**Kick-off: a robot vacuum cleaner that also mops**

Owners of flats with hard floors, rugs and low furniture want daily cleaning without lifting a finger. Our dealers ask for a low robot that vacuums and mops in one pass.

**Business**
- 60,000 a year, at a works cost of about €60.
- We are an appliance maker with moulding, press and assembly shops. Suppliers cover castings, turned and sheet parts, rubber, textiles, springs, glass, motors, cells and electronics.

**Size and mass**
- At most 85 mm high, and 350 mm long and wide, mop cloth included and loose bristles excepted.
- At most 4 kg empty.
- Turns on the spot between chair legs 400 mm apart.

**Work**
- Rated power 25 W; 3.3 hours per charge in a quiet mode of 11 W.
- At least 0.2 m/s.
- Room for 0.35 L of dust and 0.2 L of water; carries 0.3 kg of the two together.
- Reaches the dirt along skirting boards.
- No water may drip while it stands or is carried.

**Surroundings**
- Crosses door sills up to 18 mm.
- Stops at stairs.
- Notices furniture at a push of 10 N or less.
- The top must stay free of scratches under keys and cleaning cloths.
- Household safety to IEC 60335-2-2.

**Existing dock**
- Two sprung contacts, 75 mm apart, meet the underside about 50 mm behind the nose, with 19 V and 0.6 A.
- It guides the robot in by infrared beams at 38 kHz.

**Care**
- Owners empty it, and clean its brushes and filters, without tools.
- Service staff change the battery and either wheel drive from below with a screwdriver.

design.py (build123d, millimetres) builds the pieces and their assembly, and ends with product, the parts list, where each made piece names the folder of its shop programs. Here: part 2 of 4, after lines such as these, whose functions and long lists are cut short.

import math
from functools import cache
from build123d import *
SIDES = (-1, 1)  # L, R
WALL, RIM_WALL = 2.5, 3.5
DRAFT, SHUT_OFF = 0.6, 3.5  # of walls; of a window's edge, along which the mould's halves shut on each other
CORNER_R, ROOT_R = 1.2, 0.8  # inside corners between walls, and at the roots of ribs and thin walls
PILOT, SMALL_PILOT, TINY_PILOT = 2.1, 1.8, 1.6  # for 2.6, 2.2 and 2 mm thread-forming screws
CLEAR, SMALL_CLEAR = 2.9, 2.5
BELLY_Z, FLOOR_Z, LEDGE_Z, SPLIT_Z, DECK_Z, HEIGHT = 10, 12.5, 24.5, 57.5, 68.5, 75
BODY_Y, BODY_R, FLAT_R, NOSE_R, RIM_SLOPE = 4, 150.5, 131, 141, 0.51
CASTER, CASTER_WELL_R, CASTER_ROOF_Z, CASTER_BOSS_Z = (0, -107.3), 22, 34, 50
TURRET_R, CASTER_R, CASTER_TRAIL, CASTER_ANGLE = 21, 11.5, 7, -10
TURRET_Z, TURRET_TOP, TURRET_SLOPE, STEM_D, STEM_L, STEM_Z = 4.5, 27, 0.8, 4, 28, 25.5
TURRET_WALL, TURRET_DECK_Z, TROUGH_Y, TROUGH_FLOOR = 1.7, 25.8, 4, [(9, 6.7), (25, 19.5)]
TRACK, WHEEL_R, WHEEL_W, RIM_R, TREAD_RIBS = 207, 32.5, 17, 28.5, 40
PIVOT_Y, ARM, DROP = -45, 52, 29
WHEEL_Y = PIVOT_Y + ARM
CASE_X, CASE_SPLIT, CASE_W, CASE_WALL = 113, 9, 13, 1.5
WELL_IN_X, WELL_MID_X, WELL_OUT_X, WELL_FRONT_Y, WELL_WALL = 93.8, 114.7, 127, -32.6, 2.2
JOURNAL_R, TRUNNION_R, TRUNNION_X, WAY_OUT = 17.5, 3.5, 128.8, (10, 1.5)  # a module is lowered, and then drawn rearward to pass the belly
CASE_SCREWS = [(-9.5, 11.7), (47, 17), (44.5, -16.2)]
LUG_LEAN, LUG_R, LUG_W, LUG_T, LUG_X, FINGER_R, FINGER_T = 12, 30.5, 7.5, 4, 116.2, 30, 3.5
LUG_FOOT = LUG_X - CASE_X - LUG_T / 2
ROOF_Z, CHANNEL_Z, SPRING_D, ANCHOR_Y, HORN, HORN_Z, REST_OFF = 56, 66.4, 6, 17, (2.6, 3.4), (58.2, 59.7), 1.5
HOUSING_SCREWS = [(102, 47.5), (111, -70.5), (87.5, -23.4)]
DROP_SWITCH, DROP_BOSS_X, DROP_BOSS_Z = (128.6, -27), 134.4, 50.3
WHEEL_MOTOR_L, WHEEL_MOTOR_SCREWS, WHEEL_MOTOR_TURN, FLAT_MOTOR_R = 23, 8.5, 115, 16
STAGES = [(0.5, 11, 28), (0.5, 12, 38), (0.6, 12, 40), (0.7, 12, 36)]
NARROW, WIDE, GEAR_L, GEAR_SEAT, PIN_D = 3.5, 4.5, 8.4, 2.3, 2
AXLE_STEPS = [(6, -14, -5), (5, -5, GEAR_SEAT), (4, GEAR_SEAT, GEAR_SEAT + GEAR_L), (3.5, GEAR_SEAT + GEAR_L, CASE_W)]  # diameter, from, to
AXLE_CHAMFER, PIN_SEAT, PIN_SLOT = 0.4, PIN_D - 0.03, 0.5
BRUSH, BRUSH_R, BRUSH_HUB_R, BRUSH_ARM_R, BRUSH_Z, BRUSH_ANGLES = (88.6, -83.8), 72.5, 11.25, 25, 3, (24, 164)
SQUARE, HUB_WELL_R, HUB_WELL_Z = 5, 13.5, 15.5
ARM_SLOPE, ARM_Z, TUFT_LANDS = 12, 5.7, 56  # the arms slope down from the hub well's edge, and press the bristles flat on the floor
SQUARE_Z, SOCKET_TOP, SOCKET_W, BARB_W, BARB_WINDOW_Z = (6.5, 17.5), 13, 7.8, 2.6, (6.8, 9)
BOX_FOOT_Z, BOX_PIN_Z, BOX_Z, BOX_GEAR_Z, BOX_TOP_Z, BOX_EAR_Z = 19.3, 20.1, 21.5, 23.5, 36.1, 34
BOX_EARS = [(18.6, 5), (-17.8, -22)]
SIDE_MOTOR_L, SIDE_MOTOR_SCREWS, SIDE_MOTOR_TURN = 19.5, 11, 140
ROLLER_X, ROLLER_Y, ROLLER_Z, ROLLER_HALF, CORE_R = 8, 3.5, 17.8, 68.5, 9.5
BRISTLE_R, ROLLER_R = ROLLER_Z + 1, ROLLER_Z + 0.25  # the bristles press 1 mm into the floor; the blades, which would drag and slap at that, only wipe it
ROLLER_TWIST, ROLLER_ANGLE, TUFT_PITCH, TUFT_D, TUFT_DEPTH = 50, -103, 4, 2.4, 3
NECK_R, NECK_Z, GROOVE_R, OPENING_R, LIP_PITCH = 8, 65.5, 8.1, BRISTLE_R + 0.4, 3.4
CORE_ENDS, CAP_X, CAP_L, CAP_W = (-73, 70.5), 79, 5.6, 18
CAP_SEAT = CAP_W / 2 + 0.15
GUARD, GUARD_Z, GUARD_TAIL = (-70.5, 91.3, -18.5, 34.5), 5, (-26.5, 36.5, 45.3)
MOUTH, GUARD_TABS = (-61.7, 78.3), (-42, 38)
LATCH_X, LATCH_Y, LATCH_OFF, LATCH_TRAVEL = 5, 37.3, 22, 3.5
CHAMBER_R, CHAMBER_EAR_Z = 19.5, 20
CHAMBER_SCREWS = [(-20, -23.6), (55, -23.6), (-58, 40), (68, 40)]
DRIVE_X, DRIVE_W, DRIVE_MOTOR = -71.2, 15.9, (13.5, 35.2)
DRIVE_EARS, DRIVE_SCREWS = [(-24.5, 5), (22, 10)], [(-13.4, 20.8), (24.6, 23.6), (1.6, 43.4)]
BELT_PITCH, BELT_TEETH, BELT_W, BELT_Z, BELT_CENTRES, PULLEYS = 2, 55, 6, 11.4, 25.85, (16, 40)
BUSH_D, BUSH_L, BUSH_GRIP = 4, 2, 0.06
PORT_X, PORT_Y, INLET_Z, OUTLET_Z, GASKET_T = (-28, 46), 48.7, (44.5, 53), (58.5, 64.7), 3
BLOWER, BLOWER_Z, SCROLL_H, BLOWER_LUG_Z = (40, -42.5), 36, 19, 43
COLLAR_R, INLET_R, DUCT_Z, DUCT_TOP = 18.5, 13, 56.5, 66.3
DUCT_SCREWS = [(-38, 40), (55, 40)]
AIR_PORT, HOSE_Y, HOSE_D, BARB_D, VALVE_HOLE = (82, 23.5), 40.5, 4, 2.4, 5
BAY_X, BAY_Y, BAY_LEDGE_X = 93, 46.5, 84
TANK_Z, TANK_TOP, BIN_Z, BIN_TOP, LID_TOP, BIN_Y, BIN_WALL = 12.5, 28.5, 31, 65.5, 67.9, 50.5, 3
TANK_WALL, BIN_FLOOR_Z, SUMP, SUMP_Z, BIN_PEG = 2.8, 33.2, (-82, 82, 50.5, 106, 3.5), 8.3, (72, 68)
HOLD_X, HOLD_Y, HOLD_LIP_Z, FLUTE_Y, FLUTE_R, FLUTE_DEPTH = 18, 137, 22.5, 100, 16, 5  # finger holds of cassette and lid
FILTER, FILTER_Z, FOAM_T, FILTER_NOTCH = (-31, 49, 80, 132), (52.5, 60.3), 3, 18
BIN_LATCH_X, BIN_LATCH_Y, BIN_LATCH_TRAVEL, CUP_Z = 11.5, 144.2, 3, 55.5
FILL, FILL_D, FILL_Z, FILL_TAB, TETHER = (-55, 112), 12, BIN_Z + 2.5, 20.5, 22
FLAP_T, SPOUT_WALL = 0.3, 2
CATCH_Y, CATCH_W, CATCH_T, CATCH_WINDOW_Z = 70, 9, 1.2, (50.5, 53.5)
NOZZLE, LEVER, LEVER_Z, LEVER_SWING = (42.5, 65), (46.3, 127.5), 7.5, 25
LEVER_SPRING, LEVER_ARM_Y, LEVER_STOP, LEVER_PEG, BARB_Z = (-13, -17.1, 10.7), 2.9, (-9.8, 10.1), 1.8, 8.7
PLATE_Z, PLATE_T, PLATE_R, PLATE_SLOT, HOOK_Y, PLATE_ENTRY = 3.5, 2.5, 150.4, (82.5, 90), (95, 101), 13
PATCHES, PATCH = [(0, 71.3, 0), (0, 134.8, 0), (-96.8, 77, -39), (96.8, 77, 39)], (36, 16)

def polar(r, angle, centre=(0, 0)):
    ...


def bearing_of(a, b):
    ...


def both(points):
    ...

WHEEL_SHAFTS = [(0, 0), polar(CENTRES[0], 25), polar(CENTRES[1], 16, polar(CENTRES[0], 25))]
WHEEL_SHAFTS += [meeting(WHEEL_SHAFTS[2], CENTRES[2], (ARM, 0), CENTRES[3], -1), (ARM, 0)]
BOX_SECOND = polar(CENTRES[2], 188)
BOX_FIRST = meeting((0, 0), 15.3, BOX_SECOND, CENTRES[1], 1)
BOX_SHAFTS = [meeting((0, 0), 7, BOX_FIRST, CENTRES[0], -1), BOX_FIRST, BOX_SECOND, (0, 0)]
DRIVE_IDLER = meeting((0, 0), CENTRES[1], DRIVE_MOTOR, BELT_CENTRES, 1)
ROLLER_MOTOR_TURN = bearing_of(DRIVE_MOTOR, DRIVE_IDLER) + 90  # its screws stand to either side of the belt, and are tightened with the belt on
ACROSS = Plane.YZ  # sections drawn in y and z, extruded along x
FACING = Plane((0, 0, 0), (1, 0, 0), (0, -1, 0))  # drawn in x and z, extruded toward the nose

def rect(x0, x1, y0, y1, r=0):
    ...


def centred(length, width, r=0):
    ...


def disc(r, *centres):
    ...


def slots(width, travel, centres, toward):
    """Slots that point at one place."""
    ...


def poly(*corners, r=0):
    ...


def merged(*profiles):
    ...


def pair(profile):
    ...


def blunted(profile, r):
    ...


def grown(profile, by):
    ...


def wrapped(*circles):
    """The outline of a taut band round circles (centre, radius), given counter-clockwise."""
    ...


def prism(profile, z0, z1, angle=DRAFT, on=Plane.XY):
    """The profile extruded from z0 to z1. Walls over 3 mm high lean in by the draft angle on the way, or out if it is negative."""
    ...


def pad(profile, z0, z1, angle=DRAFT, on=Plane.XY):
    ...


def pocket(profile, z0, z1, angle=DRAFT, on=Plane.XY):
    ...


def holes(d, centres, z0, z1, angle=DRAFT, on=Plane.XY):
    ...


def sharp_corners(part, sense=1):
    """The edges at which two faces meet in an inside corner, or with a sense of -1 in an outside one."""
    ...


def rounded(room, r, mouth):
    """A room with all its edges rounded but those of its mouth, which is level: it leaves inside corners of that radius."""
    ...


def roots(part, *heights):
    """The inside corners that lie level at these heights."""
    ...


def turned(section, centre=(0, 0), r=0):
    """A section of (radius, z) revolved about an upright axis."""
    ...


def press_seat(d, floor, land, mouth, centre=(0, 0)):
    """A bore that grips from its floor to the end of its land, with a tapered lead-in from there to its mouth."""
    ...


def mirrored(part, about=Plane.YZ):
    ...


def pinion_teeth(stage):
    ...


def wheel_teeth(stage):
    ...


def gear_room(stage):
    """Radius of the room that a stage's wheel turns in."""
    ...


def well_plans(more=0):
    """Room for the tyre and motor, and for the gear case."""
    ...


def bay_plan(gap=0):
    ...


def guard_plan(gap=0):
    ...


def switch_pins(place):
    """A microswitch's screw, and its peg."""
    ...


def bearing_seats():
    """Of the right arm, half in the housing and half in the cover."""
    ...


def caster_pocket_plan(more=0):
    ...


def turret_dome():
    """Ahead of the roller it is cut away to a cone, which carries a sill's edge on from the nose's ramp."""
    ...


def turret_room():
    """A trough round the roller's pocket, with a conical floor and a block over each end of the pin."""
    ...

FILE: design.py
def make_caster_turret():
    with BuildPart() as turret:
        add(turret_dome())
        add(turret_room(), mode=Mode.SUBTRACT)
        add(turned([(0, TURRET_DECK_Z), (TURRET_R - TURRET_WALL + 0.1, TURRET_DECK_Z), (TURRET_R - TURRET_WALL + 0.2, TURRET_TOP), (0, TURRET_TOP)]), mode=Mode.SUBTRACT)
        pad(disc(STEM_D / 2 + 2.4), TURRET_DECK_Z, CASTER_ROOF_Z - 0.5)
        fillet(roots(turret.part, TURRET_DECK_Z).sort_by(SortBy.RADIUS)[0], ROOT_R)
        pad(disc(STEM_D / 2 + 1), CASTER_ROOF_Z - 0.5, CASTER_ROOF_Z)  # a small thrust face turns easily
        add(press_seat(STEM_D, STEM_Z, CASTER_ROOF_Z - 0.8, CASTER_ROOF_Z), mode=Mode.SUBTRACT)
        add(rounded(prism(caster_pocket_plan(), TURRET_Z - 1, TURRET_DECK_Z - TURRET_WALL), TURRET_WALL / 2, TURRET_Z - 1), mode=Mode.SUBTRACT)
        slot = merged(disc(1.5, (CASTER_TRAIL, CASTER_R)), poly((CASTER_TRAIL - 1.32, CASTER_R), (CASTER_TRAIL - 1.32, CASTER_R - 1), (CASTER_TRAIL - 1.9, 5), (CASTER_TRAIL + 1.9, 5), (CASTER_TRAIL + 1.32, CASTER_R - 1), (CASTER_TRAIL + 1.32, CASTER_R)))
        pocket(slot, -14.1, 14.1, 0, ACROSS)  # the pin snaps in
    return turret.part


def make_caster_roller():
    with BuildPart() as roller:
        Sphere(CASTER_R)
        pocket(disc(12), 9.6, 12)
        pocket(disc(12), -9.6, -12)
        for s in SIDES:
            pocket(disc(6) - disc(2.9), s * 9.7, s * 0.8)
            holes(3.3, [(0, 0)], s * 9.7, 0)
    return roller.part


# ---------------------------------------------------------------- gears

def make_motor_pinion():
    with BuildPart() as pinion:
        pad(pinion_teeth(0), 0, NARROW, 0)
        holes(PIN_D - 0.06, [(0, 0)], 0, NARROW, 0)  # pressed on the motor's knurl
    return pinion.part


def lighten(stage, hub_r, face, floor):
    """Cores a wheel out to a web between hub and rim."""
    module, _, count = STAGES[stage]
    pocket(disc(module * (count / 2 - 1.55) - 1.3) - disc(hub_r), face, floor)


def compound_gear(stage, width):
    """The wheel of one stage, with the next stage's pinion on it."""
    with BuildPart() as gear:
        pad(wheel_teeth(stage), 0, width, 0)
        pad(pinion_teeth(stage + 1), width, GEAR_L, 0)
        lighten(stage, 2.5, 0, width - 2)
        holes(PIN_D + 0.1, [(0, 0)], 0, GEAR_L, 0)
    return gear.part


def make_first_gear():
    return compound_gear(0, NARROW)


def make_second_gear():
    return compound_gear(1, WIDE)


def make_third_gear():
    return compound_gear(2, NARROW)


def make_axle_gear():
    with BuildPart() as gear:
        pad(wheel_teeth(3), 0, WIDE, 0)
        pad(disc(3.9), WIDE, GEAR_L)
        lighten(3, 3.9, 0, WIDE - 2)
        holes(3.94, [(0, 0)], 0, GEAR_L, 0)  # pressed on the axle's knurl
    return gear.part


# ---------------------------------------------------------------- wheel modules

@cache
def case_plan(more=0):
    lobes = [disc(11.3 + more)] + [disc(gear_room(k) + more, at) for k, at in enumerate(WHEEL_SHAFTS[1:])]
    return merged(*lobes, poly((0, 0), (0, 11 + more), (WHEEL_SHAFTS[2][0] - 3, WHEEL_SHAFTS[2][1] + 10 + more), (ARM, 10), (ARM, 0)))


def case_outline():
    return merged(case_plan(CASE_WALL), disc(3.5, *CASE_SCREWS))


def motor_screws(pitch_r, angle, centre=(0, 0)):
    return [polar(pitch_r, angle + a, centre) for a in (0, 180)]


def lug_plan(length):
    return Rot(0, 0, LUG_LEAN) * rect(-LUG_W / 2, LUG_W / 2, 11, length, 1.5)


@cache
def make_gear_case_right():
    shoulder, screws = WELL_IN_X + 0.5 - CASE_X, motor_screws(WHEEL_MOTOR_SCREWS, WHEEL_MOTOR_TURN)
    with BuildPart() as case:
        pad(case_outline(), 0, CASE_SPLIT)
        pad(disc(JOURNAL_R + 0.9) & rect(-JOURNAL_R - 0.3, 30, -30, 30), 1.3, shoulder, 0.8)  # sleeve round the motor, the arm's inner bearing; flat in front, to pass the belly
        pad(disc(JOURNAL_R), shoulder, shoulder - 3, 0)
        pocket(disc(FLAT_MOTOR_R + 0.05), 0, -WHEEL_MOTOR_L, -DRAFT)
        pad(lug_plan(LUG_R + 2.6) - Rot(0, 0, LUG_LEAN) * disc(1, (LUG_W / 2 - 2.4, LUG_R)), LUG_FOOT, LUG_FOOT + LUG_T)  # spring lug
        pocket(Rot(0, 0, LUG_LEAN) * rect(-1.2, 1.2, 13.4, 17.4, 1), LUG_FOOT + LUG_T, 2.6)  # its root is cored out
        pad(disc(7.5, (ARM, 0)), 0, -5)
        fillet(roots(case.part, 0).sort_by(Axis.X)[-1], ROOT_R)
        add(press_seat(11, 0, -2.9, -5, (ARM, 0)), mode=Mode.SUBTRACT)  # for the 685 bearing
        add(rounded(prism(blunted(case_plan(), 0.5), CASE_SPLIT, 2, 1), ROOT_R, CASE_SPLIT), mode=Mode.SUBTRACT)
        holes(5.2, screws, 2, 3)  # flats for the screws' heads
        holes(7.6, [(ARM, 0)], 0, 2)
        holes(6.3, [(0, 0)], 0, 2)
        holes(2.8, screws, 0, 2)
        holes(PIN_SEAT, WHEEL_SHAFTS[1:4], 0, 2)
        holes(SMALL_PILOT, CASE_SCREWS, CASE_SPLIT, 1.2)
    return case.part


def make_gear_case_left():
    return mirrored(make_gear_case_right(), Plane.XZ)


@cache
def make_gear_lid_right():
    inside = CASE_W - 2
    with BuildPart() as lid:
        pad(case_outline(), CASE_SPLIT, CASE_W)
        pad(lug_plan(FINGER_R), CASE_SPLIT, CASE_SPLIT + FINGER_T)  # it ends the drop, and presses the wheel-drop switch
        pocket(case_plan(), CASE_SPLIT, inside)
        pad(disc(5.5), CASE_W, CASE_W + 0.6)
        pad(disc(TRUNNION_R), CASE_W, TRUNNION_X - CASE_X)  # the arm's outer bearing
        holes(3.6, [(0, 0)], inside, CASE_W + 1.3)
        holes(PIN_D + 0.04, WHEEL_SHAFTS[3:4], inside, inside + 1.1)  # the pin with the most load locates the lid
        pocket(slots(PIN_D + 0.04, PIN_SLOT, WHEEL_SHAFTS[1:3], WHEEL_SHAFTS[3]), inside, inside + 1.1)  # slots take up the shrinkage, and their flanks the tooth forces
        holes(3.62, [(ARM, 0)], inside, CASE_W)
        holes(4.8, CASE_SCREWS, CASE_W, inside)
        holes(SMALL_CLEAR + 0.3, CASE_SCREWS, CASE_SPLIT, inside)
    return lid.part


def make_gear_lid_left():
    return mirrored(make_gear_lid_right(), Plane.XZ)


def make_axle():
    """Knurled for hub and gear."""
    with BuildPart() as axle:
        for d, z0, z1 in AXLE_STEPS:
            pad(disc(d / 2), z0, z1, 0)
        ends = axle.edges().filter_by(GeomType.CIRCLE).group_by(Axis.Z)
        chamfer(ends[0] + ends[-1], AXLE_CHAMFER)
    return axle.part


def hub_rim():
    half = WHEEL_W / 2
    return turned([(0, -half), (RIM_R - 0.2, -half), (RIM_R, -1.5), (RIM_R + 0.9, -1.2), (RIM_R + 0.9, 1.2), (RIM_R, 1.5), (RIM_R - 0.2, half), (0, half)])


def make_wheel_hub():
    half, seat = WHEEL_W / 2, CASE_X - TRACK / 2
    with BuildPart() as hub:
        add(hub_rim())
        pocket(disc(RIM_R - 3), half, -3)
        pocket(disc(RIM_R - 3), -half, -6.2)
        pad(disc(5.6), -3, seat - 5.3)
        pad(disc(5.6), -6.2, -half)
        pad(merged(*[Rot(0, 0, 45 * k) * centred(2 * RIM_R - 3, 2) for k in range(4)]), -3, 3.5)
        add(press_seat(AXLE_STEPS[0][0], seat + AXLE_STEPS[0][1], seat - 6.1, seat - 5.3), mode=Mode.SUBTRACT)  # pressed on the axle's knurl
    return hub.part


def make_tyre():
    with BuildPart() as tyre:
        Cylinder(WHEEL_R, WHEEL_W)
        chamfer(tyre.edges().filter_by(GeomType.CIRCLE), 0.6)
        with PolarLocations(WHEEL_R, TREAD_RIBS, 180 / TREAD_RIBS):
            Box(2.4, 1.8, WHEEL_W, mode=Mode.SUBTRACT)
        add(hub_rim(), mode=Mode.SUBTRACT)
    return tyre.part


def hood(more):
    """The wheel housing's outside, or its inside."""
    def with_corners(room, mouth):
        return room if more else rounded(room, WELL_WALL / 2, mouth)

    wheel, gears = well_plans(more)
    with BuildPart() as body:
        pad(merged(disc(33.9 + more * 0.85, (WHEEL_Y, WHEEL_R)), disc(19.2 + more * 0.9, (PIVOT_Y, WHEEL_R)), rect(PIVOT_Y, WHEEL_Y, WHEEL_R, 45 + more)), 85, 125, 0, ACROSS)
        add(prism(wheel, WHEEL_R, HEIGHT), mode=Mode.INTERSECT)
        add(with_corners(body.part, WHEEL_R), mode=Mode.REPLACE)
        add(with_corners(prism(gears, WHEEL_R, ROOF_Z - 2 + more * 2 / WELL_WALL), WHEEL_R))
        channel = grown(rect(LUG_X - 2.5, LUG_X + 2.5, PIVOT_Y - 10.5, ANCHOR_Y + 5.5, 0.5), 1 + more * 0.7)  # for lug and spring
        add(with_corners(prism(channel, ROOF_Z - 3, CHANNEL_Z + more * 0.85), ROOF_Z - 3))
    return body.part


def horn_toe_plan(more=0):
    return rect(LUG_X - HORN[0] / 2 + 0.3 - more, LUG_X + HORN[0] / 2 - 0.3 + more, ANCHOR_Y + HORN[1] - 0.4, ANCHOR_Y + HORN[1] + 1.4 + more)


def horn_pin():
    """The room over the horn's toe, open through the roof. Its sides and back lean, as the mould's halves shut along them."""
    return prism(horn_toe_plan(0.5), HORN_Z[1], DECK_Z, -SHUT_OFF) & prism(rect(0, 200, ANCHOR_Y + HORN[1] - 0.9, 50), WHEEL_R, HEIGHT, 0)


def drop_boss_plan():
    y = switch_pins(Pos(*DROP_SWITCH))[1][1]
    return rect(WELL_OUT_X + 1.5, DROP_BOSS_X, y - 2.6, y + 2.6)


@cache
def make_wheel_housing_right():
    swing = math.radians(DROP - LUG_LEAN)
    stop = PIVOT_Y + (ROOF_Z - WHEEL_R) * math.tan(swing) + LUG_W / 2 / math.cos(swing)
    with BuildPart() as housing:
        add(hood(WELL_WALL))
        fillet([edge for edge in sharp_corners(housing.part) if edge.length > 16 and edge.center().X > WELL_MID_X], ROOT_R)
        pad(merged(disc(3.4, *HOUSING_SCREWS[:2]), rect(98.6, 105.4, 42, 47.5), rect(107.6, 114.4, -70.5, -65), rect(84.5, 93.5, -26.4, -20.5, 1)), WHEEL_R, WHEEL_R + WALL)
        add(hood(0), mode=Mode.SUBTRACT)
        holes(CLEAR, HOUSING_SCREWS, WHEEL_R, WHEEL_R + WALL)
        add(bearing_seats(), mode=Mode.SUBTRACT)
        pocket(rect(CASE_X + CASE_SPLIT - 0.5, CASE_X + CASE_W + 0.2, PIVOT_Y - 11.5, stop), ROOF_Z - 3, ROOF_Z)  # the finger's slot; its end stops the drop
        rest = WHEEL_R + math.sqrt((gear_room(3) + CASE_WALL) ** 2 - REST_OFF ** 2)
        pad(rect(LUG_X + 4, WELL_OUT_X + 1, WHEEL_Y + REST_OFF, WHEEL_Y + REST_OFF + 2.4), ROOF_Z - 1, rest)  # the robot's weight rests here, behind the sweep of the case's ear
        pad(rect(LUG_X - HORN[0] / 2, LUG_X + HORN[0] / 2, ANCHOR_Y, ANCHOR_Y + HORN[1]), CHANNEL_Z, HORN_Z[0])  # the spring's loop hooks over this horn and its toe, from below
        pad(rect(LUG_X - 4, LUG_X + 4, ANCHOR_Y + 1, ANCHOR_Y + HORN[1] - 0.5), CHANNEL_Z, SPRING_EYE[1] + 0.8, 0)  # above the loop, this rib ties the horn to the wall and the hood
        pad(horn_toe_plan(), *HORN_Z)
        add(horn_pin(), mode=Mode.SUBTRACT)
        peg, screw = switch_pins(Pos(*DROP_SWITCH))
        pad(drop_boss_plan(), DROP_BOSS_Z, ROOF_Z)
        pad(disc(1, peg), ROOF_Z, ROOF_Z + 3)
        holes(TINY_PILOT, [screw], ROOF_Z, ROOF_Z - 4.8)
    return housing.part


def make_wheel_housing_left():
    return mirrored(make_wheel_housing_right())


# ---------------------------------------------------------------- side brushes

def box_plan(more=0):
    return merged(*[disc(gear_room(k) + more, at) for k, at in enumerate(BOX_SHAFTS[1:])], disc(3 + more, *motor_screws(SIDE_MOTOR_SCREWS, SIDE_MOTOR_TURN, BOX_SHAFTS[0])))


def box_ears():
    return merged(*[wrapped((ear, 3.4), (shaft, 5)) for ear, shaft in zip(BOX_EARS, ((0, 0), BOX_FIRST))])


@cache
def make_side_gearbox_right():
    floor = BOX_GEAR_Z - 0.3
    with BuildPart() as box:
        pad(box_ears(), BOX_EAR_Z, BOX_TOP_Z)
        pad(box_plan(CASE_WALL), BOX_TOP_Z, BOX_Z)
        pad(merged(disc(6), disc(2.6, *BOX_SHAFTS[1:3])), BOX_Z, BOX_FOOT_Z)
        pocket(box_plan(), BOX_TOP_Z, floor)
        pad(disc(2.3, BOX_FIRST), floor, BOX_GEAR_Z + NARROW + 0.2)
        holes(8.2, [(0, 0)], floor, HUB_WELL_Z + WALL)
        holes(PIN_D - 0.06, BOX_SHAFTS[1:3], BOX_PIN_Z, BOX_GEAR_Z + 4, 0)
        holes(CLEAR, BOX_EARS, BOX_EAR_Z, BOX_TOP_Z)
    return box.part


def make_side_gearbox_left():
    return mirrored(make_side_gearbox_right())


@cache
def make_side_lid_right():
    """It carries the motor."""
    top, thrust = BOX_TOP_Z + 2, BOX_GEAR_Z + NARROW + 0.2
    with BuildPart() as lid:
        pad(merged(box_plan(CASE_WALL), box_ears()), BOX_TOP_Z, top)
        pad(disc(2.5), BOX_TOP_Z, thrust)
        pad(disc(1.45), thrust, thrust - 3)  # the output gear's upper journal
        pad(disc(2.2, BOX_SECOND), BOX_TOP_Z, BOX_GEAR_Z + GEAR_L + 0.2)
        holes(PIN_D + 0.04, BOX_SHAFTS[1:3], top, BOX_GEAR_Z + GEAR_L, 0)
        holes(6.3, BOX_SHAFTS[:1], BOX_TOP_Z, top)
        holes(2.8, motor_screws(SIDE_MOTOR_SCREWS, SIDE_MOTOR_TURN, BOX_SHAFTS[0]), BOX_TOP_Z, top)
        holes(CLEAR, BOX_EARS, BOX_TOP_Z, top)
    return lid.part


def make_side_lid_left():
    return mirrored(make_side_lid_right())


def make_brush_gear():
    top, (tip, root) = BOX_GEAR_Z + NARROW, SQUARE_Z
    with BuildPart() as gear:
        pad(wheel_teeth(2), BOX_GEAR_Z, top, 0)
        lighten(2, 4, top, BOX_GEAR_Z + 2)
        pad(disc(4), BOX_GEAR_Z, root)
        pad(centred(SQUARE + 0.1, SQUARE + 0.1, 0.5), root, tip)  # the brush's 5 mm square, slit into two barbed prongs
        chamfer(gear.edges().group_by(Axis.Z)[0], 0.25)
        pad(pair(poly((2.3, tip + 0.3), (2.9, 8), (2.9, 8.5), (2.3, 9.1))), -BARB_W / 2, BARB_W / 2, 0, FACING)
        pocket(centred(2.1, 8), tip, root - 0.6)
        holes(3.1, [(0, 0)], top, root + 0.6)
    return gear.part


def make_dust_washer():
    with BuildPart() as washer:
        pad(disc(7.5) - disc(4.05), 0, 1.5)
    return washer.part


def brush_slots(length, width):
    return merged(*[Rot(0, 0, 90 * k) * Pos(4.9, 0) * centred(width, length, width * 0.35) for k in range(4)])


def brush_socket():
    return prism(centred(SOCKET_W, SOCKET_W, 1.2), BRUSH_Z + 3.2, SOCKET_TOP)


@cache
def make_brush_core():
    with BuildPart() as core:
        pad(disc(9), BRUSH_Z + 1.1, BRUSH_Z + 3.2)
        pad(brush_slots(6.2, 3), BRUSH_Z, BRUSH_Z + 1.1)
        add(brush_socket())
        pocket(centred(SQUARE + 0.15, SQUARE + 0.15, 0.4), SOCKET_TOP, BRUSH_Z + 3.2)
        pocket(centred(9, BARB_W + 0.4), *BARB_WINDOW_Z)  # windows for the barbs
        pocket(brush_slots(4.6, 1.4), BRUSH_Z, BRUSH_Z + 3.2, 0)
    return core.part


def arm_height(r):
    return ARM_Z - (r - HUB_WELL_R) * math.tan(math.radians(ARM_SLOPE))


def sloping_bar(r0, r1, width, height):
    section = poly(*[(r, arm_height(r) + s * height / 2) for r, s in ((r0, -1), (r1, -1), (r1, 1), (r0, 1))])
    return prism(section, -width / 2, width / 2, 0, FACING)


def tuft_root():
    return sloping_bar(BRUSH_ARM_R - 8, BRUSH_ARM_R + 1.5, 4, 1.6)


def make_brush_arms():
    with BuildPart() as arms:
        add(turned([(0, BRUSH_Z), (8, BRUSH_Z), (10.2, BRUSH_Z + 0.7), (BRUSH_HUB_R, BRUSH_Z + 1.8), (BRUSH_HUB_R, BRUSH_Z + 5.4), (7.2, BRUSH_Z + 5.4), (7.2, BRUSH_Z + 2), (0, BRUSH_Z + 2)]))
        with PolarLocations(0, 3):
            add(sloping_bar(9.5, BRUSH_ARM_R, 5.8, 3.4))
        add(make_brush_core(), mode=Mode.SUBTRACT)
        pocket(brush_slots(6.2, 3), BRUSH_Z, BRUSH_Z + 2)
        with PolarLocations(0, 3):
            add(tuft_root(), mode=Mode.SUBTRACT)
    return arms.part


def make_tuft():
    """A straight bundle whose tips would lie 7 mm below the floor."""
    root = BRUSH_ARM_R + 1.5
    stations = [(root, arm_height(root), 1.6), ((root + TUFT_LANDS) / 2, 0.8, 1.1), (TUFT_LANDS, 0.42, 0.8), (BRUSH_R, 0.42, 0.8)]  # radius, height, thickness
    with BuildPart() as tuft:
        add(tuft_root())
        for k in range(-3, 4):
            spread = [(r - root) / (BRUSH_R - root) for r, _, _ in stations]
            loft([ACROSS.offset(r - 0.1 * k * k * t) * Pos((0.56 + 1.34 * t) * k, z) * centred(0.52 + 0.88 * t, high) for (r, z, high), t in zip(stations, spread)], ruled=True)
    return tuft.part


# ---------------------------------------------------------------- roller, chamber and guard

def chevron(profile, half=ROLLER_HALF):
    """The profile swept along the roller as a shallow V."""
    start = profile.face().rotate(Axis.Z, -ROLLER_TWIST / 2)
    one = Solid.extrude_linear_with_rotation(start, (0, 0, 0), (0, 0, half), ROLLER_TWIST * half / ROLLER_HALF)
    return one + one.mirror(Plane.XY)


@cache
def one_blade():
    """Its flared foot lies in a groove of the core."""
    half = [(GROOVE_R, 1), (CORE_R - 0.05, 1.8), (CORE_R + 0.7, 0.6), (ROLLER_R, 0.6)]
    return chevron(poly(*[(r, -w) for r, w in half], *half[::-1]))


def make_roller_blade():
    """Four blades and the two rings that tie their ends, moulded in one onto the core."""
    with BuildPart() as blades:
        with PolarLocations(0, 4, 45):
            add(one_blade())
        for s in SIDES:
            pad(disc(CORE_R + 1) - disc(NECK_R), s * NECK_Z, s * (ROLLER_HALF + 0.3), 0)
            pocket(disc(ROLLER_R + 1) - disc(ROLLER_R - 3.5), s * 21.8, s * 24.2)  # slits
    return blades.part


def tuft_places(turn=0):
    """The tufts of one row; z points outward from the core's face."""
    count = int(NECK_Z / TUFT_PITCH)
    heights = [(k + 0.5) * TUFT_PITCH for k in range(-count, count)]
    return [Pos(0, 0, z) * Rot(0, 0, turn + ROLLER_TWIST * (abs(z) / ROLLER_HALF - 0.5)) * Pos(CORE_R, 0) * Rot(0, 90, 0) for z in heights]


def tuft_holes():
    return [place for k in range(4) for place in tuft_places(45 + 90 * k)]


def make_bristle_row():
    """Each tuft is stapled into its own hole, and trimmed to BRISTLE_R."""
    r, length = TUFT_D / 2, ROLLER_R - CORE_R - 0.1
    with BuildPart() as row:
        with Locations(*tuft_places()):
            add(turned([(0, -TUFT_DEPTH), (r, -TUFT_DEPTH), (r, 0.2), (TUFT_PITCH * 0.55, length), (0, length)]))
    return row.part


@cache
def roller_blank():
    """The core as it is moulded."""
    low, high = CORE_ENDS
    with BuildPart() as core:
        pad(disc(CORE_R), -NECK_Z, NECK_Z, 0)
        with PolarLocations(0, 4):
            add(one_blade(), mode=Mode.SUBTRACT)
        pad(disc(NECK_R), -ROLLER_HALF - 0.5, high, 0)
        pad(disc(5.6), -ROLLER_HALF - 0.5, low)
        holes(12.4, [(0, 0)], high, low + 7, 0.55)
        pocket(centred(SQUARE + 0.25, SQUARE + 0.25, 0.4), low, low + 7)  # drive socket
    return core.part


@cache
def make_roller_core():
    with BuildPart() as core:
        add(roller_blank())
        with Locations(*tuft_holes()):
            Cylinder(TUFT_D / 2, 2 * (CORE_R - 4), mode=Mode.SUBTRACT)
    return core.part


def make_roller_plug():
    """Closes the core and holds its stub axle."""
    with BuildPart() as plug:
        pad(disc(6.22), 0, -7, 0.55)
        pocket(disc(4.8) - disc(2.9), -7, -1.8)
        holes(2.96, [(0, 0)], 0, -7, 0)
    return plug.part


def make_roller_cap():
    """Holds the free end's bearing and keeps hair from it."""
    with BuildPart() as cap:
        pad(centred(CAP_W, CAP_W, 2), 0, CAP_L)
        pocket(centred(CAP_W - 3.4, CAP_W - 3.4, 1) - disc(5.2), CAP_L, 1.8)
        holes(6.96, [(0, 0)], 0, 3.3, 0)
        holes(5, [(0, 0)], 3.3, 4.5)
    return cap.part


def chamber_vault(more):
    def with_corners(room):
        return room if more else rounded(room, 1, FLOOR_Z)

    r = CHAMBER_R + more
    with BuildPart() as vault:
        pad(merged(disc(r, (ROLLER_Y, ROLLER_Z)) & rect(-30, 30, ROLLER_Z, 60), poly((ROLLER_Y - r - 0.1, FLOOR_Z), (ROLLER_Y + r + 0.1, FLOOR_Z), (ROLLER_Y + r, ROLLER_Z), (ROLLER_Y - r, ROLLER_Z))), -80, 100, 0, ACROSS)
        add(prism(rect(DRIVE_X + 2.3 - more, 89.2 + more, -40, 40), FLOOR_Z, 50), mode=Mode.INTERSECT)
        add(with_corners(vault.part), mode=Mode.REPLACE)
        add(with_corners(prism(rect(PORT_X[0] - more, PORT_X[1] + more, ROLLER_Y + 1 - more, ROLLER_Y + r + 3.2), FLOOR_Z, INLET_Z[1] - 0.5 + more * 1.25)))  # riser to the throat
    return vault.part

def chamber_room():
    with BuildPart() as room:
        add(chamber_vault(0))
        pocket(merged(*[rect(81.3, 90, ROLLER_Y + s * CAP_SEAT, ROLLER_Y + s * (CAP_SEAT + 2)) for s in SIDES]), 35.5, FLOOR_Z, 0.5)  # slot for the roller's cap
        fillet([edge for edge in sharp_corners(room.part, -1) if edge.center().X > 88 and edge.center().Z > FLOOR_Z + 0.5], 0.6)
    return room.part


def throat():
    return prism(rect(*PORT_X, *INLET_Z, CORNER_R), -PORT_Y, -ROLLER_Y - 12, DRAFT, FACING)


def under_throat():
    return prism(rect(PORT_X[0] - 1.6, PORT_X[1] + 1.6, 20, PORT_Y - 1), INLET_Z[0] - 1.8, FLOOR_Z, -SHUT_OFF)


def drive_arch():
    legs = poly((ROLLER_Y - 10.4, FLOOR_Z), (ROLLER_Y + 10.4, FLOOR_Z), (ROLLER_Y + 10.3, ROLLER_Z), (ROLLER_Y - 10.3, ROLLER_Z))
    return prism(merged(disc(10.3, (ROLLER_Y, ROLLER_Z)), legs), DRIVE_X - 1, DRIVE_X + 3.5, 0, ACROSS)


DRIVE_LUGS = [(ROLLER_Y - u, ROLLER_Z + v) for u, v in DRIVE_EARS]


def make_brush_chamber():
    with BuildPart() as chamber:
        add(chamber_vault(2))
        pad(rect(GUARD[0], GUARD[1] - 0.3, -20.3, 36.5) - rect(GUARD_TAIL[0] - 7, PORT_X[1] + 4.5, 28.1, 40), FLOOR_Z, FLOOR_Z + 2)
        back = poly((26.4, FLOOR_Z), (28.3, FLOOR_Z), (28.6, INLET_Z[0] - 1.8), (26.8, INLET_Z[0] - 1.8))
        add(prism(back, -80, 100, 0, ACROSS) & under_throat())  # its edges lean, and the mould parts along them
        pad(rect(PORT_X[0] - 1.6, PORT_X[1] + 1.6, ROLLER_Y + 12, PORT_Y - 1), INLET_Z[0] - 1.8, INLET_Z[1] + 2)
        pad(rect(PORT_X[0] - 4, PORT_X[1] + 4, PORT_Y - 2, PORT_Y), INLET_Z[0] - 3.2, DUCT_Z - 0.1)  # face for the gasket
        pad(merged(*[wrapped(((x, y), 3.2), ((x, ROLLER_Y + math.copysign(19, y)), 3.2)) for x, y in CHAMBER_SCREWS[:2]]), CHAMBER_EAR_Z, CHAMBER_EAR_Z + 2)
        pad(merged(*[rect(x - 3.5, x + 3.5, -20.3, -16) for x, _ in CHAMBER_SCREWS[:2]]), FLOOR_Z, CHAMBER_EAR_Z + 2)
        for x, y in CHAMBER_SCREWS[2:]:
            pad(merged(disc(3.2, (x, y)), rect(x - 3.2, x + 3.2, 35, y)), CHAMBER_EAR_Z, CHAMBER_EAR_Z + 2)
            pad(rect(x - 3.5, x + 3.5, 23, 36.6), FLOOR_Z, CHAMBER_EAR_Z + 1.9)
            pocket(rect(x - 1.5, x + 1.5, 26, 34.5), FLOOR_Z, CHAMBER_EAR_Z)
        for y, z in DRIVE_LUGS:
            pad(rect(DRIVE_X, DRIVE_X + 8, min(y - 2.7, ROLLER_Y + 19), max(y + 2.7, ROLLER_Y - 10)), FLOOR_Z, z + 2.7)
        pocket(rect(DRIVE_X + 2, DRIVE_X + 6, 25.2, 28.8), FLOOR_Z, ROLLER_Z + 2)
        add(chamber_room(), mode=Mode.SUBTRACT)
        pad(rect(81.3, 90, ROLLER_Y - 1, ROLLER_Y + 1), 38.5, ROLLER_Z + CAP_SEAT)
        fork = prism(rect(DRIVE_X + 5.1, DRIVE_X + 7, ROLLER_Y - 9, ROLLER_Y + 9), 38.5, ROLLER_Z, 0.5) & chamber_vault(1)
        add(fork - prism(disc(6.6, (ROLLER_Y, ROLLER_Z)), DRIVE_X, DRIVE_X + 8, 0, ACROSS))  # shuts the drive's bearing in, and keeps hair from it
        fillet([edge for edge in sharp_corners(chamber.part) if edge.length > 16 and abs((edge % 0.5).Z) < 0.9], 1)
        add(throat(), mode=Mode.SUBTRACT)
        add(drive_arch(), mode=Mode.SUBTRACT)
        pocket(merged(*[rect(x - 5, x + 5, -22, -15) for x in GUARD_TABS]), FLOOR_Z, FLOOR_Z + 2.8)
        holes(CLEAR, CHAMBER_SCREWS, CHAMBER_EAR_Z, CHAMBER_EAR_Z + 2)
        holes(PILOT, DRIVE_LUGS, DRIVE_X - 0.1, DRIVE_X + 6.8, DRAFT, ACROSS)
    return chamber.part


def drive_plan(more=0):
    belly = ROLLER_Z - BELLY_Z
    return wrapped(((-3, 0.3), 11.2 + more), ((1, -0.2), 10.8 + more), ((8.2, 2.6 - belly), 2.2 + more), (DRIVE_MOTOR, 12 + more), (DRIVE_IDLER, 14.4 + more), ((-15.5, 3.6 - belly), 1.2 + more))


def drive_outline():
    return merged(drive_plan(1.7), disc(2.9, *DRIVE_SCREWS))


def make_drive_case():
    with BuildPart() as case:
        pad(drive_outline(), 0, DRIVE_W)
        pad(merged(*[wrapped((ear, 3.3), (DRIVE_IDLER, 5)) for ear in DRIVE_EARS]), 0, 2)
        pocket(drive_plan(), DRIVE_W, 2)
        pad(disc(10), 0, -5)
        add(press_seat(16, 0, -2.9, -5), mode=Mode.SUBTRACT)  # for the 688 bearing
        holes(12, [(0, 0)], 0, 2)
        way = bearing_of(DRIVE_MOTOR, DRIVE_IDLER)  # the motor is set along these slots to tension the belt
        pocket(merged(*[wrapped((polar(0.4, way, at), r), (polar(-0.4, way, at), r)) for at, r in [(DRIVE_MOTOR, 5.05)] + [(at, 1.35) for at in motor_screws(8, ROLLER_MOTOR_TURN, DRIVE_MOTOR)]]), 0, 2)
        holes(BUSH_D - BUSH_GRIP, [DRIVE_IDLER], 0, 2)
        holes(CLEAR, DRIVE_EARS, 0, 2)
        holes(SMALL_PILOT, DRIVE_SCREWS, DRIVE_W, DRIVE_W - 8)
    return case.part


def make_drive_lid():
    with BuildPart() as lid:
        pad(drive_outline(), DRIVE_W, DRIVE_W + 2)
        pad(disc(BUSH_D / 2 + 2, DRIVE_IDLER), DRIVE_W, BELT_Z + 3.5)
        holes(BUSH_D - BUSH_GRIP, [DRIVE_IDLER], BELT_Z + 3.5, BELT_Z + 3.4 + BUSH_L)
        holes(SMALL_CLEAR, DRIVE_SCREWS, DRIVE_W, DRIVE_W + 2)
    return lid.part


def pulley_teeth(count):
    """Grooves for a round-tooth belt of 2 mm pitch, one of them on +x."""
    r = count * BELT_PITCH / (2 * math.pi) - 0.29
    groove = poly((r + 0.3, 0.92), (r - 0.5, 0.56), (r - 0.8, 0.26), (r - 0.8, -0.26), (r - 0.5, -0.56), (r + 0.3, -0.92))
    return disc(r) - [Rot(0, 0, 360 * k / count) * groove for k in range(count)]


def make_motor_pulley():
    with BuildPart() as pulley:
        pad(pulley_teeth(PULLEYS[0]), BELT_Z + 3.2, BELT_Z - 3.2)
        pad(disc(6.2), BELT_Z + 3.2, BELT_Z + 4.2)
        pad(disc(3.2), BELT_Z - 3.2, 4.5)
        holes(2.24, [(0, 0)], 4.5, BELT_Z + 4.2, 0)  # pressed on the motor's knurl
    return pulley.part


def make_idler_gear():
    with BuildPart() as idler:
        pad(pinion_teeth(1), GEAR_SEAT, BELT_Z - 4.2, 0)
        pad(disc(13.6), BELT_Z - 4.2, BELT_Z - 3.2)
        pad(pulley_teeth(PULLEYS[1]), BELT_Z - 3.2, BELT_Z + 3.2, 0)
        add(rounded(prism(disc(10.2) - disc(2.6), BELT_Z + 3.2, BELT_Z - 2.2), CORNER_R, BELT_Z + 3.2), mode=Mode.SUBTRACT)
        holes(PIN_D - 0.06, [(0, 0)], GEAR_SEAT, BELT_Z + 3.2, 0)  # pressed on its pin, which runs in two oiled bronze bushes
    return idler.part


def make_roller_gear():
    face = ROLLER_X + CORE_ENDS[0] - DRIVE_X
    with BuildPart() as gear:
        pad(wheel_teeth(1), GEAR_SEAT, GEAR_SEAT + WIDE, 0)
        lighten(1, 4, GEAR_SEAT + WIDE, GEAR_SEAT + 2)
        pad(disc(5), GEAR_SEAT, 0)
        pad(disc(4.02), 0, 0.3 - face, 0)
        pad(centred(SQUARE, SQUARE, 0.5), 0.3 - face, -face - 3.8)
        chamfer(gear.edges().group_by(Axis.Z)[0], 0.4)
        holes(3.6, [(0, 0)], GEAR_SEAT + WIDE, 1.5 - face)
    return gear.part


def belt_point(s, h):
    """The point s along the belt from the top of the motor's pulley, and h outside the pitch line."""
    r1, r2 = [n * BELT_PITCH / (2 * math.pi) for n in PULLEYS]
    lean = math.asin((r1 - r2) / BELT_CENTRES)
    run, wrap, top = BELT_CENTRES * math.cos(lean), r2 * (math.pi - 2 * lean), 90 - math.degrees(lean)
    if s < run:
        return polar(s, top - 90, polar(r1 + h, top))
    if s < run + wrap:
        return polar(r2 + h, top - math.degrees((s - run) / r2), (BELT_CENTRES, 0))
    if s < 2 * run + wrap:
        return polar(s - run - wrap, -top - 90, polar(r2 + h, -top, (BELT_CENTRES, 0)))
    return polar(r1 + h, -top - math.degrees((s - 2 * run - wrap) / r1))


def make_belt():
    tooth = [(-0.68, 0), (-0.48, 0.47), (-0.22, 0.7), (0.22, 0.7), (0.48, 0.47), (0.68, 0)]
    r1, r2 = [n * BELT_PITCH / (2 * math.pi) + 0.38 for n in PULLEYS]
    with BuildPart() as belt:
        inside = poly(*[belt_point((k + 0.5) * BELT_PITCH + u, -0.25 - depth) for k in range(BELT_TEETH) for u, depth in tooth])
        pad(wrapped(((0, 0), r1), ((BELT_CENTRES, 0), r2)) - inside, -BELT_W / 2, BELT_W / 2, 0)
    return belt.part


def guard_room():
    section = poly((-16, FLOOR_Z), (-11, 9.6), (-2.6, GUARD_Z + 2), (23, GUARD_Z + 2), (27, 8.8), (27.1, FLOOR_Z))
    return prism(section, -80, 100, 0, ACROSS) & prism(rect(GUARD[0] + 2, GUARD[1] - 2, -30, 40), FLOOR_Z, 5)


def suction_opening():
    """Its ends lean, as the mould's halves shut along them."""
    return prism(disc(OPENING_R, (ROLLER_Y, ROLLER_Z)), -80, 100, 0, ACROSS) & prism(rect(MOUTH[0] + 0.4, MOUTH[1] - 0.4, -20, 30), -2, FLOOR_Z, -SHUT_OFF)


def latch_window(s, more=0):
    return Pos(LATCH_X + s * LATCH_OFF, LATCH_Y) * centred(15 + more, 10 + more, 1)


def make_guard():
    with BuildPart() as guard:
        pad(poly((-20, FLOOR_Z), (-20, BELLY_Z + 0.5), (-11.5, 7.5), (-3, GUARD_Z), (23.5, GUARD_Z), (GUARD[3], BELLY_Z), (47, BELLY_Z), (47, FLOOR_Z)), -80, 100, 0, ACROSS)
        add(prism(guard_plan(), FLOOR_Z, 4), mode=Mode.INTERSECT)
        add(guard_room(), mode=Mode.SUBTRACT)
        add(suction_opening(), mode=Mode.SUBTRACT)
        pocket(disc(10.3, (ROLLER_Y, ROLLER_Z)), GUARD[0] - 1, GUARD[0] + 3, 0, ACROSS)
        pad(rect(CAP_X + 1, CAP_X + CAP_L + 2, ROLLER_Y - 4, ROLLER_Y + 4), GUARD_Z + 1, ROLLER_Z - CAP_W / 2 - 0.1)  # holds the roller's cap up
        pad(rect(CAP_X + CAP_L + 0.2, CAP_X + CAP_L + 2.2, ROLLER_Y - 5, ROLLER_Y + 5), GUARD_Z + 1, ROLLER_Z - 2)  # and on its drive
        pocket(merged(*[rect(x - 3.2, x + 3.2, 13.5, 22.5) for x in (-66, 86)]), GUARD_Z, GUARD_Z + 0.6)
        for x in GUARD_TABS:
            pad(poly((-18.3, FLOOR_Z - 0.5), (-15.8, FLOOR_Z - 0.5), (-15.9, 14.2), (-21.2, 13.8), (-21.3, FLOOR_Z), (-18.3, FLOOR_Z)), x - 4.5, x + 4.5, 0, ACROSS)
        for s in SIDES:
            pocket(latch_window(s), 7, FLOOR_Z)
        pad(merged(*[rect(GUARD_TAIL[0] + 0.5, GUARD_TAIL[1] - 0.5, LATCH_Y + s * 6.2, LATCH_Y + s * 7.7) for s in SIDES]), FLOOR_Z, FLOOR_Z + 3)  # latch guides
    return guard.part


def make_guard_lip():
    """It skims the floor behind the roller, like a dustpan's edge."""
    with BuildPart() as lip:
        pad(poly((23.4, GUARD_Z), (20.2, GUARD_Z), (16.9, 0.8), (17.7, 0.2), (20.8, GUARD_Z - 1.3), (23.4, GUARD_Z - 1.3)), *MOUTH, 0, ACROSS)
        with Locations((sum(MOUTH) / 2, 21.8, GUARD_Z - 1.3)):
            with GridLocations(LIP_PITCH, 0, int((MOUTH[1] - MOUTH[0]) / LIP_PITCH), 1):
                Box(LIP_PITCH - 1.1, 1, 0.8, mode=Mode.SUBTRACT)  # a row of notches along its root
    return lip.part


def make_guard_latch():
    """Its bolt points to +x; z = 0 is the guard's top."""
    with BuildPart() as latch:
        pad(rect(-11.5, 9.2, -6, 6, 0.6), 0.05, 2.85)
        pad(poly((8, 0.05), (11.7, 0.05), (11.7, 0.5), (9.3, 4.3), (8.1, 4.3)), -4, 4, 0, FACING)  # bolt; its ramp stands at 58 degrees to the slide
        pad(rect(-4, 7.4, -4.6, 4.6, 0.8), 0.05, -1.2)
        pad(rect(-3.6, -1.4, -3.2, 3.2, 0.8), -1.2, -3.2)  # finger ridge
    return latch.part


def make_latch_cover():
    with BuildPart() as piece:
        pad(centred(GUARD_TAIL[1] - GUARD_TAIL[0] - 1, 15.4, 1) - pair(rect(LATCH_OFF + 7.7 - LATCH_TRAVEL, 40, -4.3, 4.3)), 0, 1.5)  # notched for the bolts
        pad(merged(*[rect(-6, 6, s * 1.65, s * 3.1) for s in SIDES]), 0, -2.8)  # channel for the spring
        pad(merged(*[rect(-6, 6, s * 4.7, s * 6.1) for s in SIDES]), 0, -1.5)  # locating tongues
    return piece.part


# ---------------------------------------------------------------- air duct

def duct_plan(more=0):
    return wrapped((BLOWER, COLLAR_R + 3 + more), ((PORT_X[1] - 4, PORT_Y + 20), 4 + more), ((PORT_X[0] - 5.5, PORT_Y + 20), 4 + more)) & rect(-60, 80, -80, PORT_Y + 1 - more / 1.8)


def make_duct():
    with BuildPart() as duct:
        pad(duct_plan(1.8), DUCT_Z, DUCT_TOP)
        pad(merged(*[wrapped((at, 3.3), ((ROLLER_X, at[1]), 3.3)) for at in DUCT_SCREWS]), DUCT_Z, DUCT_Z + 2)
        add(rounded(prism(duct_plan(), DUCT_TOP, OUTLET_Z[0]), ROOT_R, DUCT_TOP), mode=Mode.SUBTRACT)
        holes(2 * COLLAR_R + 0.6, [BLOWER], DUCT_Z, OUTLET_Z[0])
        holes(CLEAR, DUCT_SCREWS, DUCT_Z, DUCT_Z + 2)
    return duct.part


def make_duct_lid():
    with BuildPart() as lid:
        pad(duct_plan(1.8), DUCT_TOP, DUCT_TOP + 1.8)
        pad((duct_plan(-0.15) - duct_plan(-1.4)) & rect(-60, 80, -80, PORT_Y - 3), DUCT_TOP, DUCT_TOP - 1.2)  # locating tongue
    return lid.part


def make_blower_seal():
    with BuildPart() as seal:
        pad(disc(COLLAR_R + 4.5) - disc(COLLAR_R + 0.1), 0, 2.2)
    return seal.part


def make_blower_mount():
    with BuildPart() as washer:
        pad(disc(4.6) - disc(1.5), 0, 1)
    return washer.part


def make_port_gasket():
    with BuildPart() as gasket:
        pad(rect(PORT_X[0] - 4, PORT_X[1] + 4, INLET_Z[0] - 3.2, LID_TOP, 2) - rect(*PORT_X, *INLET_Z, 1) - rect(*PORT_X, *OUTLET_Z, 1), 0, GASKET_T)
    return gasket.part


# ---------------------------------------------------------------- cassette

def tank_plan(inset=0):
    return bay_plan(0.5 + inset) & disc(BODY_R - 0.2 - inset, (0, BODY_Y))


def hold_plan(more=0):
    return rect(-HOLD_X - more, HOLD_X + more, HOLD_Y - more, 170, 3 + more)


def water_plan(inset=0):
    with BuildSketch() as plan:
        add(tank_plan(TANK_WALL + inset) - hold_plan(TANK_WALL + inset))
        fillet([v for v in plan.vertices() if not HOLD_Y - 5 < v.Y < HOLD_Y + 5], 2)
    return plan.sketch


def lid_plan(inset=0):
    return rect(0.5 + inset - BAY_X, BAY_X - 0.5 - inset, BIN_Y + inset, 170) & disc(BODY_R - 0.2 - inset, (0, BODY_Y))


def bin_plan(inset=0):
    """The lid stands out over a flute in each side, where the fingers lift it."""
    return lid_plan(inset) - disc(FLUTE_R + inset, *both([(BAY_X - 0.5 - FLUTE_DEPTH + FLUTE_R, FLUTE_Y)]))


@cache
def tank_room():
    with BuildPart() as room:
        floor = TANK_Z + TANK_WALL
        add(rounded(prism(water_plan(), TANK_TOP, floor), CORNER_R, TANK_TOP))
        add(rounded(prism(blunted(grown(rect(*SUMP[:4]), -TANK_WALL), 2), floor + 2, SUMP_Z + TANK_WALL), CORNER_R, floor + 2))
        pocket(pair(merged(rect(23, 24.4, 68, 125), rect(62, 63.4, 68, 96), rect(23, 83, 95, 96.4))), TANK_TOP - 2.5, SUMP_Z, -DRAFT)  # baffles against slosh
        add(rounded(room.part, ROOT_R - 0.1, TANK_TOP), mode=Mode.REPLACE)
    return room.part


def make_tank():
    spring_x, spring_y = LEVER[0] + LEVER_SPRING[0], LEVER[1] + LEVER_SPRING[1]
    with BuildPart() as tank:
        pad(tank_plan(), TANK_TOP, TANK_Z)
        pad(rect(*SUMP), TANK_Z, SUMP_Z)  # sump; its front stands out ahead of the mop plate
        fillet(roots(tank.part, TANK_Z), ROOT_R)
        add(tank_room(), mode=Mode.SUBTRACT)
        pocket(hold_plan() & disc(BODY_R - 2.7, (0, BODY_Y)), TANK_Z, TANK_TOP)  # two fingers hook behind a lip, and pinch against the latch's button
        pocket(hold_plan(0.2), TANK_Z, HOLD_LIP_Z)
        pad(disc(2.6, *both([LEVER])), TANK_Z, LEVER_Z - 0.1)
        holes(PILOT, both([LEVER]), LEVER_Z - 0.1, TANK_Z + 0.8)
        pad(pair(rect(spring_x - 3.5, spring_x + 3.5, spring_y - 2, spring_y + 11.5)), TANK_Z, 9, 0)
        groove = pair(poly((0, TANK_Z), (0, 8.5), (1.55, 8.5), (1.55, 9.6), (1.78, 9.9), (1.78, TANK_Z)))
        pocket(pair(Pos(spring_x, 0) * groove), -spring_y, -spring_y - 11.5, 0, FACING)  # the lever springs snap in here, and can't buckle
        pad(pair(Pos(*LEVER) * disc(2.5, LEVER_STOP)), LEVER_Z + 0.1, TANK_Z, -DRAFT)  # stops each lever both ways
        pad(pair(rect(PLATE_SLOT[0] - 3, PLATE_SLOT[0] - 0.4, HOOK_Y[0], HOOK_Y[1] + 2)), TANK_Z, 6.2)  # the mop plate hangs on these feet
        pad(pair(rect(PLATE_SLOT[0] - 2, PLATE_SLOT[0] + 3.5, HOOK_Y[0] + 0.1, HOOK_Y[1] + 1.9)), 6.2, 8)
        pad(pair(rect(PLATE_SLOT[0] - 2, PLATE_SLOT[0] + 1.2, HOOK_Y[1] + 0.1, HOOK_Y[1] + 1.9)), 8, TANK_Z, 0)
        holes(VALVE_HOLE, both([NOZZLE]), SUMP_Z, SUMP_Z + TANK_WALL)
        holes(VALVE_HOLE, [AIR_PORT], -BAY_Y, -BAY_Y - 4.5, 0, FACING)
    return tank.part


def make_tank_lid():
    """With the bin lifted off, the tank is filled from above."""
    anchor = (FILL[0], FILL[1] - TETHER)
    with BuildPart() as lid:
        pad(tank_plan(), TANK_TOP, BIN_Z)
        pad(water_plan(0.15) - water_plan(1.45), TANK_TOP, TANK_TOP - 1.5)  # locating tongue
        pad(merged(disc(FILL_D / 2 + 1.8, FILL), disc(3, anchor)), BIN_Z, FILL_Z)
        pad(disc(2, anchor), FILL_Z, FILL_Z + 2)  # holds the plug's tether
        pad(disc(3, *both([BIN_PEG])), BIN_Z, BIN_Z + 4)  # pegs for the bin
        holes(3, [anchor, *both([BIN_PEG])], TANK_TOP, BIN_Z + 1.5)
        holes(FILL_D, [FILL], FILL_Z, TANK_TOP)
    return lid.part


def make_fill_plug():
    """Its tab stands clear of the lid, for a fingertip, and a tether keeps it on the tank."""
    r, neck = FILL_D / 2 + 0.2, TANK_TOP - FILL_Z
    with BuildPart() as plug:
        pad(merged(wrapped(((0, 0), r + 2.3), ((0, FILL_TAB - 6), 6)), rect(-1.5, 1.5, -TETHER, 0), disc(4, (0, -TETHER))), 0, 1.6)
        add(turned([(4.3, 0), (r, 0), (r, neck), (r + 0.3, neck - 0.3), (r - 0.8, neck - 1.6), (4.5, neck - 1.6)]))
        holes(3.8, [(0, -TETHER)], 0, 1.6)
    return plug.part


def dent_plan(more=0):
    """Room under the bin for the fill plug, and for the pegs."""
    return merged(wrapped(((FILL[0], FILL[1] - TETHER), 5 + more), ((FILL[0], FILL[1] + FILL_TAB - 10), 11 + more)), disc(3.2 + more, *both([BIN_PEG])))


def bin_room():
    return rounded(prism(blunted(bin_plan(BIN_WALL), 2), BIN_FLOOR_Z, BIN_TOP, -DRAFT), BIN_WALL / 2, BIN_TOP)


def make_bin():
    """It lifts off the tank to be emptied. The inlet lies 11 mm above its floor."""
    notch, dent = SPOUT_WALL + 0.15, FILL_Z + 2.3
    with BuildPart() as piece:
        pad(bin_plan(), BIN_Z, BIN_TOP)
        add(bin_room(), mode=Mode.SUBTRACT)
        pad(dent_plan(2), BIN_FLOOR_Z, dent + 2)
        pocket(dent_plan(), BIN_Z, dent)
        fillet(roots(piece.part, BIN_FLOOR_Z, dent), CORNER_R)
        pocket(rect(*PORT_X, *INLET_Z, 1), -BIN_Y + 0.5, -BIN_Y - 4, DRAFT, FACING)
        pocket(rect(PORT_X[0] - notch, PORT_X[1] + notch, BIN_Y - 1, BIN_Y + 4.5), BIN_TOP, OUTLET_Z[0] - notch)  # for the lid's spout
        pocket(rect(CATCH_Y - CATCH_W / 2 - 0.5, CATCH_Y + CATCH_W / 2 + 0.5, *CATCH_WINDOW_Z), -BAY_X, BAY_X, 0, ACROSS)  # windows for its catches
    return piece.part


def latch_cup_plan(more=0):
    return rect(-12.3 - more, 12.3 + more, BIN_LATCH_Y - 5.5 - more, BIN_LATCH_Y + 5 + more, 1.5 + more)


def make_bin_lid():
    low, wall, (sill, lintel) = FILTER_Z[0] - FOAM_T, BAY_X - 0.25 - BIN_WALL, CATCH_WINDOW_Z
    with BuildPart() as lid:
        pad(lid_plan(0.35), BIN_TOP, LID_TOP)
        pad(merged(*[rect(x - 2, x + 2, BIN_Y + 3.5, 100) for x in (-86, 0, 86)]), LID_TOP, DECK_Z - 0.2)  # runners under the deck
        pad(blunted(bin_plan(BIN_WALL - 0.25), 2.4) - blunted(bin_plan(BIN_WALL + 1.3), 1) - rect(-BAY_X, BAY_X, CATCH_Y - 7.6, CATCH_Y + 7.6), BIN_TOP, BIN_TOP - 3.5)  # spigot
        pad(pair(rect(wall - CATCH_T - 0.15, wall, CATCH_Y - 6, CATCH_Y + 6)), BIN_TOP, sill - 1.5)  # two spring catches, which let go at a pull of 15 N, and also close their windows
        pad(pair(poly((wall - 0.4, sill + 0.1), (wall + 0.6, lintel - 1.2), (wall + 0.6, lintel - 0.7), (wall - 0.4, lintel + 0.3))), -CATCH_Y - CATCH_W / 2, -CATCH_Y + CATCH_W / 2, 0, FACING)
        pad(grown(rect(*FILTER, 1), 2.3), BIN_TOP, low)
        pad(latch_cup_plan(1.8), BIN_TOP, CUP_Z - 2)
        inside = bin_plan(BIN_WALL + 0.8).face()
        fillet([edge for edge in roots(lid.part, BIN_TOP) if inside.is_inside(tuple(edge @ 0.5)[:2])], ROOT_R)
        pad(rect(PORT_X[0] - SPOUT_WALL, PORT_X[1] + SPOUT_WALL, BIN_Y + 0.35, FILTER[2]), BIN_TOP, OUTLET_Z[0] - SPOUT_WALL)  # the spout reaches the gasket, so no air passes the filter by
        fillet(roots(lid.part, OUTLET_Z[0] - SPOUT_WALL).sort_by(SortBy.LENGTH)[-1], ROOT_R)
        pocket(rect(*FILTER, 1), low, FILTER_Z[1])  # filter seat
        add(rounded(prism(grown(rect(*FILTER, 2.3), -0.9), FILTER_Z[1], BIN_TOP), CORNER_R, FILTER_Z[1]), mode=Mode.SUBTRACT)
        pocket(Pos(sum(FILTER[:2]) / 2, sum(FILTER[2:]) / 2) * centred(FILTER[1] - FILTER[0] + 8, FILTER_NOTCH), low, FILTER_Z[1] - 3)  # finger and thumb take the filters by their ends
        pocket(rect(*PORT_X, OUTLET_Z[0], BIN_TOP, CORNER_R), -BIN_Y, -FILTER[2] + 2.3, DRAFT, FACING)
        pocket(rect(PORT_X[0] + 0.5, PORT_X[1] - 0.5, FILTER_Z[1], BIN_TOP - 0.3, CORNER_R), -FILTER[2] + 2.3, -FILTER[2] - 2.5, 0, FACING)
        add(rounded(prism(latch_cup_plan(), LID_TOP, CUP_Z), ROOT_R, LID_TOP), mode=Mode.SUBTRACT)
        pad(pair(rect(8, 13, BIN_LATCH_Y, BIN_LATCH_Y + 1.6)), CUP_Z, BIN_TOP - 0.5 - BIN_LATCH_TRAVEL)  # the latch's lower stop
        holes(5.2, [(0, BIN_LATCH_Y)], CUP_Z - 2, CUP_Z)
    return lid.part


def make_bin_latch():
    """Pressed down, it frees the cassette."""
    with BuildPart() as latch:
        pad(latch_cup_plan(-0.25) & rect(-BIN_LATCH_X, BIN_LATCH_X, 0, 2 * BODY_R), BIN_TOP - 0.5, BIN_TOP + 1.7)  # its ends, where the gate lies, stay clear of the cup
        nose = Pos(BIN_LATCH_Y, 0) * poly((-1.5, BIN_TOP + 1.7), (4.5, BIN_TOP + 1.7), (4.45, DECK_Z + 2), (3.6, DECK_Z + 2), (-1.5, DECK_Z - 0.4))
        add(prism(nose, -12, 12, 0, ACROSS) & prism(pair(rect(6.5, 10.5, BIN_LATCH_Y - 3, BIN_LATCH_Y + 6)), BIN_TOP + 1.7, DECK_Z + 2))  # ramps of 25 degrees, over the stem; they catch in the shell
        pad(rect(-7, 7, BIN_LATCH_Y + 0.2, BIN_LATCH_Y + 4.6, 1), BIN_TOP + 1.7, HEIGHT - 0.5)  # button
        pad(disc(2.5, (0, BIN_LATCH_Y)), BIN_TOP - 0.5, CUP_Z - 2)
        holes(PILOT, [(0, BIN_LATCH_Y)], CUP_Z - 2, BIN_TOP - 2)
    return latch.part


def make_inlet_flap():
    """Keeps the dirt in when the blower stops."""
    with BuildPart() as flap:
        pad(rect(PORT_X[0] - 2, PORT_X[1] + 2, INLET_Z[0] - 1.5, INLET_Z[1] + 3.2, 1), 0, FLAP_T)
    return flap.part


def make_foam_filter():
    with BuildPart() as foam:
        pad(grown(rect(*FILTER, 1), 0.4), 0, FOAM_T)
    return foam.part


def plate_plan():
    half = poly((0, 54.5), (93.5, 54.5), (95.5, 45), (113, 45), (115.5, 54.5), (120.5, 54.5), (127, 94), (127, 170), (0, 170))
    notch = poly((35.5, 111.5), (65, 111.5), (65, 160), (43.5, 160), (43.5, 147.5), (35.5, 148), (41.3, 119.5), (35.5, 121.5))
    return pair((half & disc(PLATE_R, (0, BODY_Y))) - notch)


def plate_band(inner, outer, start, end):
    centre = (0, BODY_Y)
    return (disc(outer, centre) - disc(inner, centre)) & poly(centre, polar(200, start, centre), polar(200, end, centre))


def patch_plans(more):
    return merged(*[Location((x, y, 0), (0, 0, a)) * centred(PATCH[0] + more, PATCH[1] + more) for x, y, a in PATCHES])


def plate_slots():
    return pair(poly((PLATE_SLOT[0], 84), (PLATE_SLOT[1], 84), (PLATE_SLOT[1], 110.5), (PLATE_SLOT[0], 116), r=2))
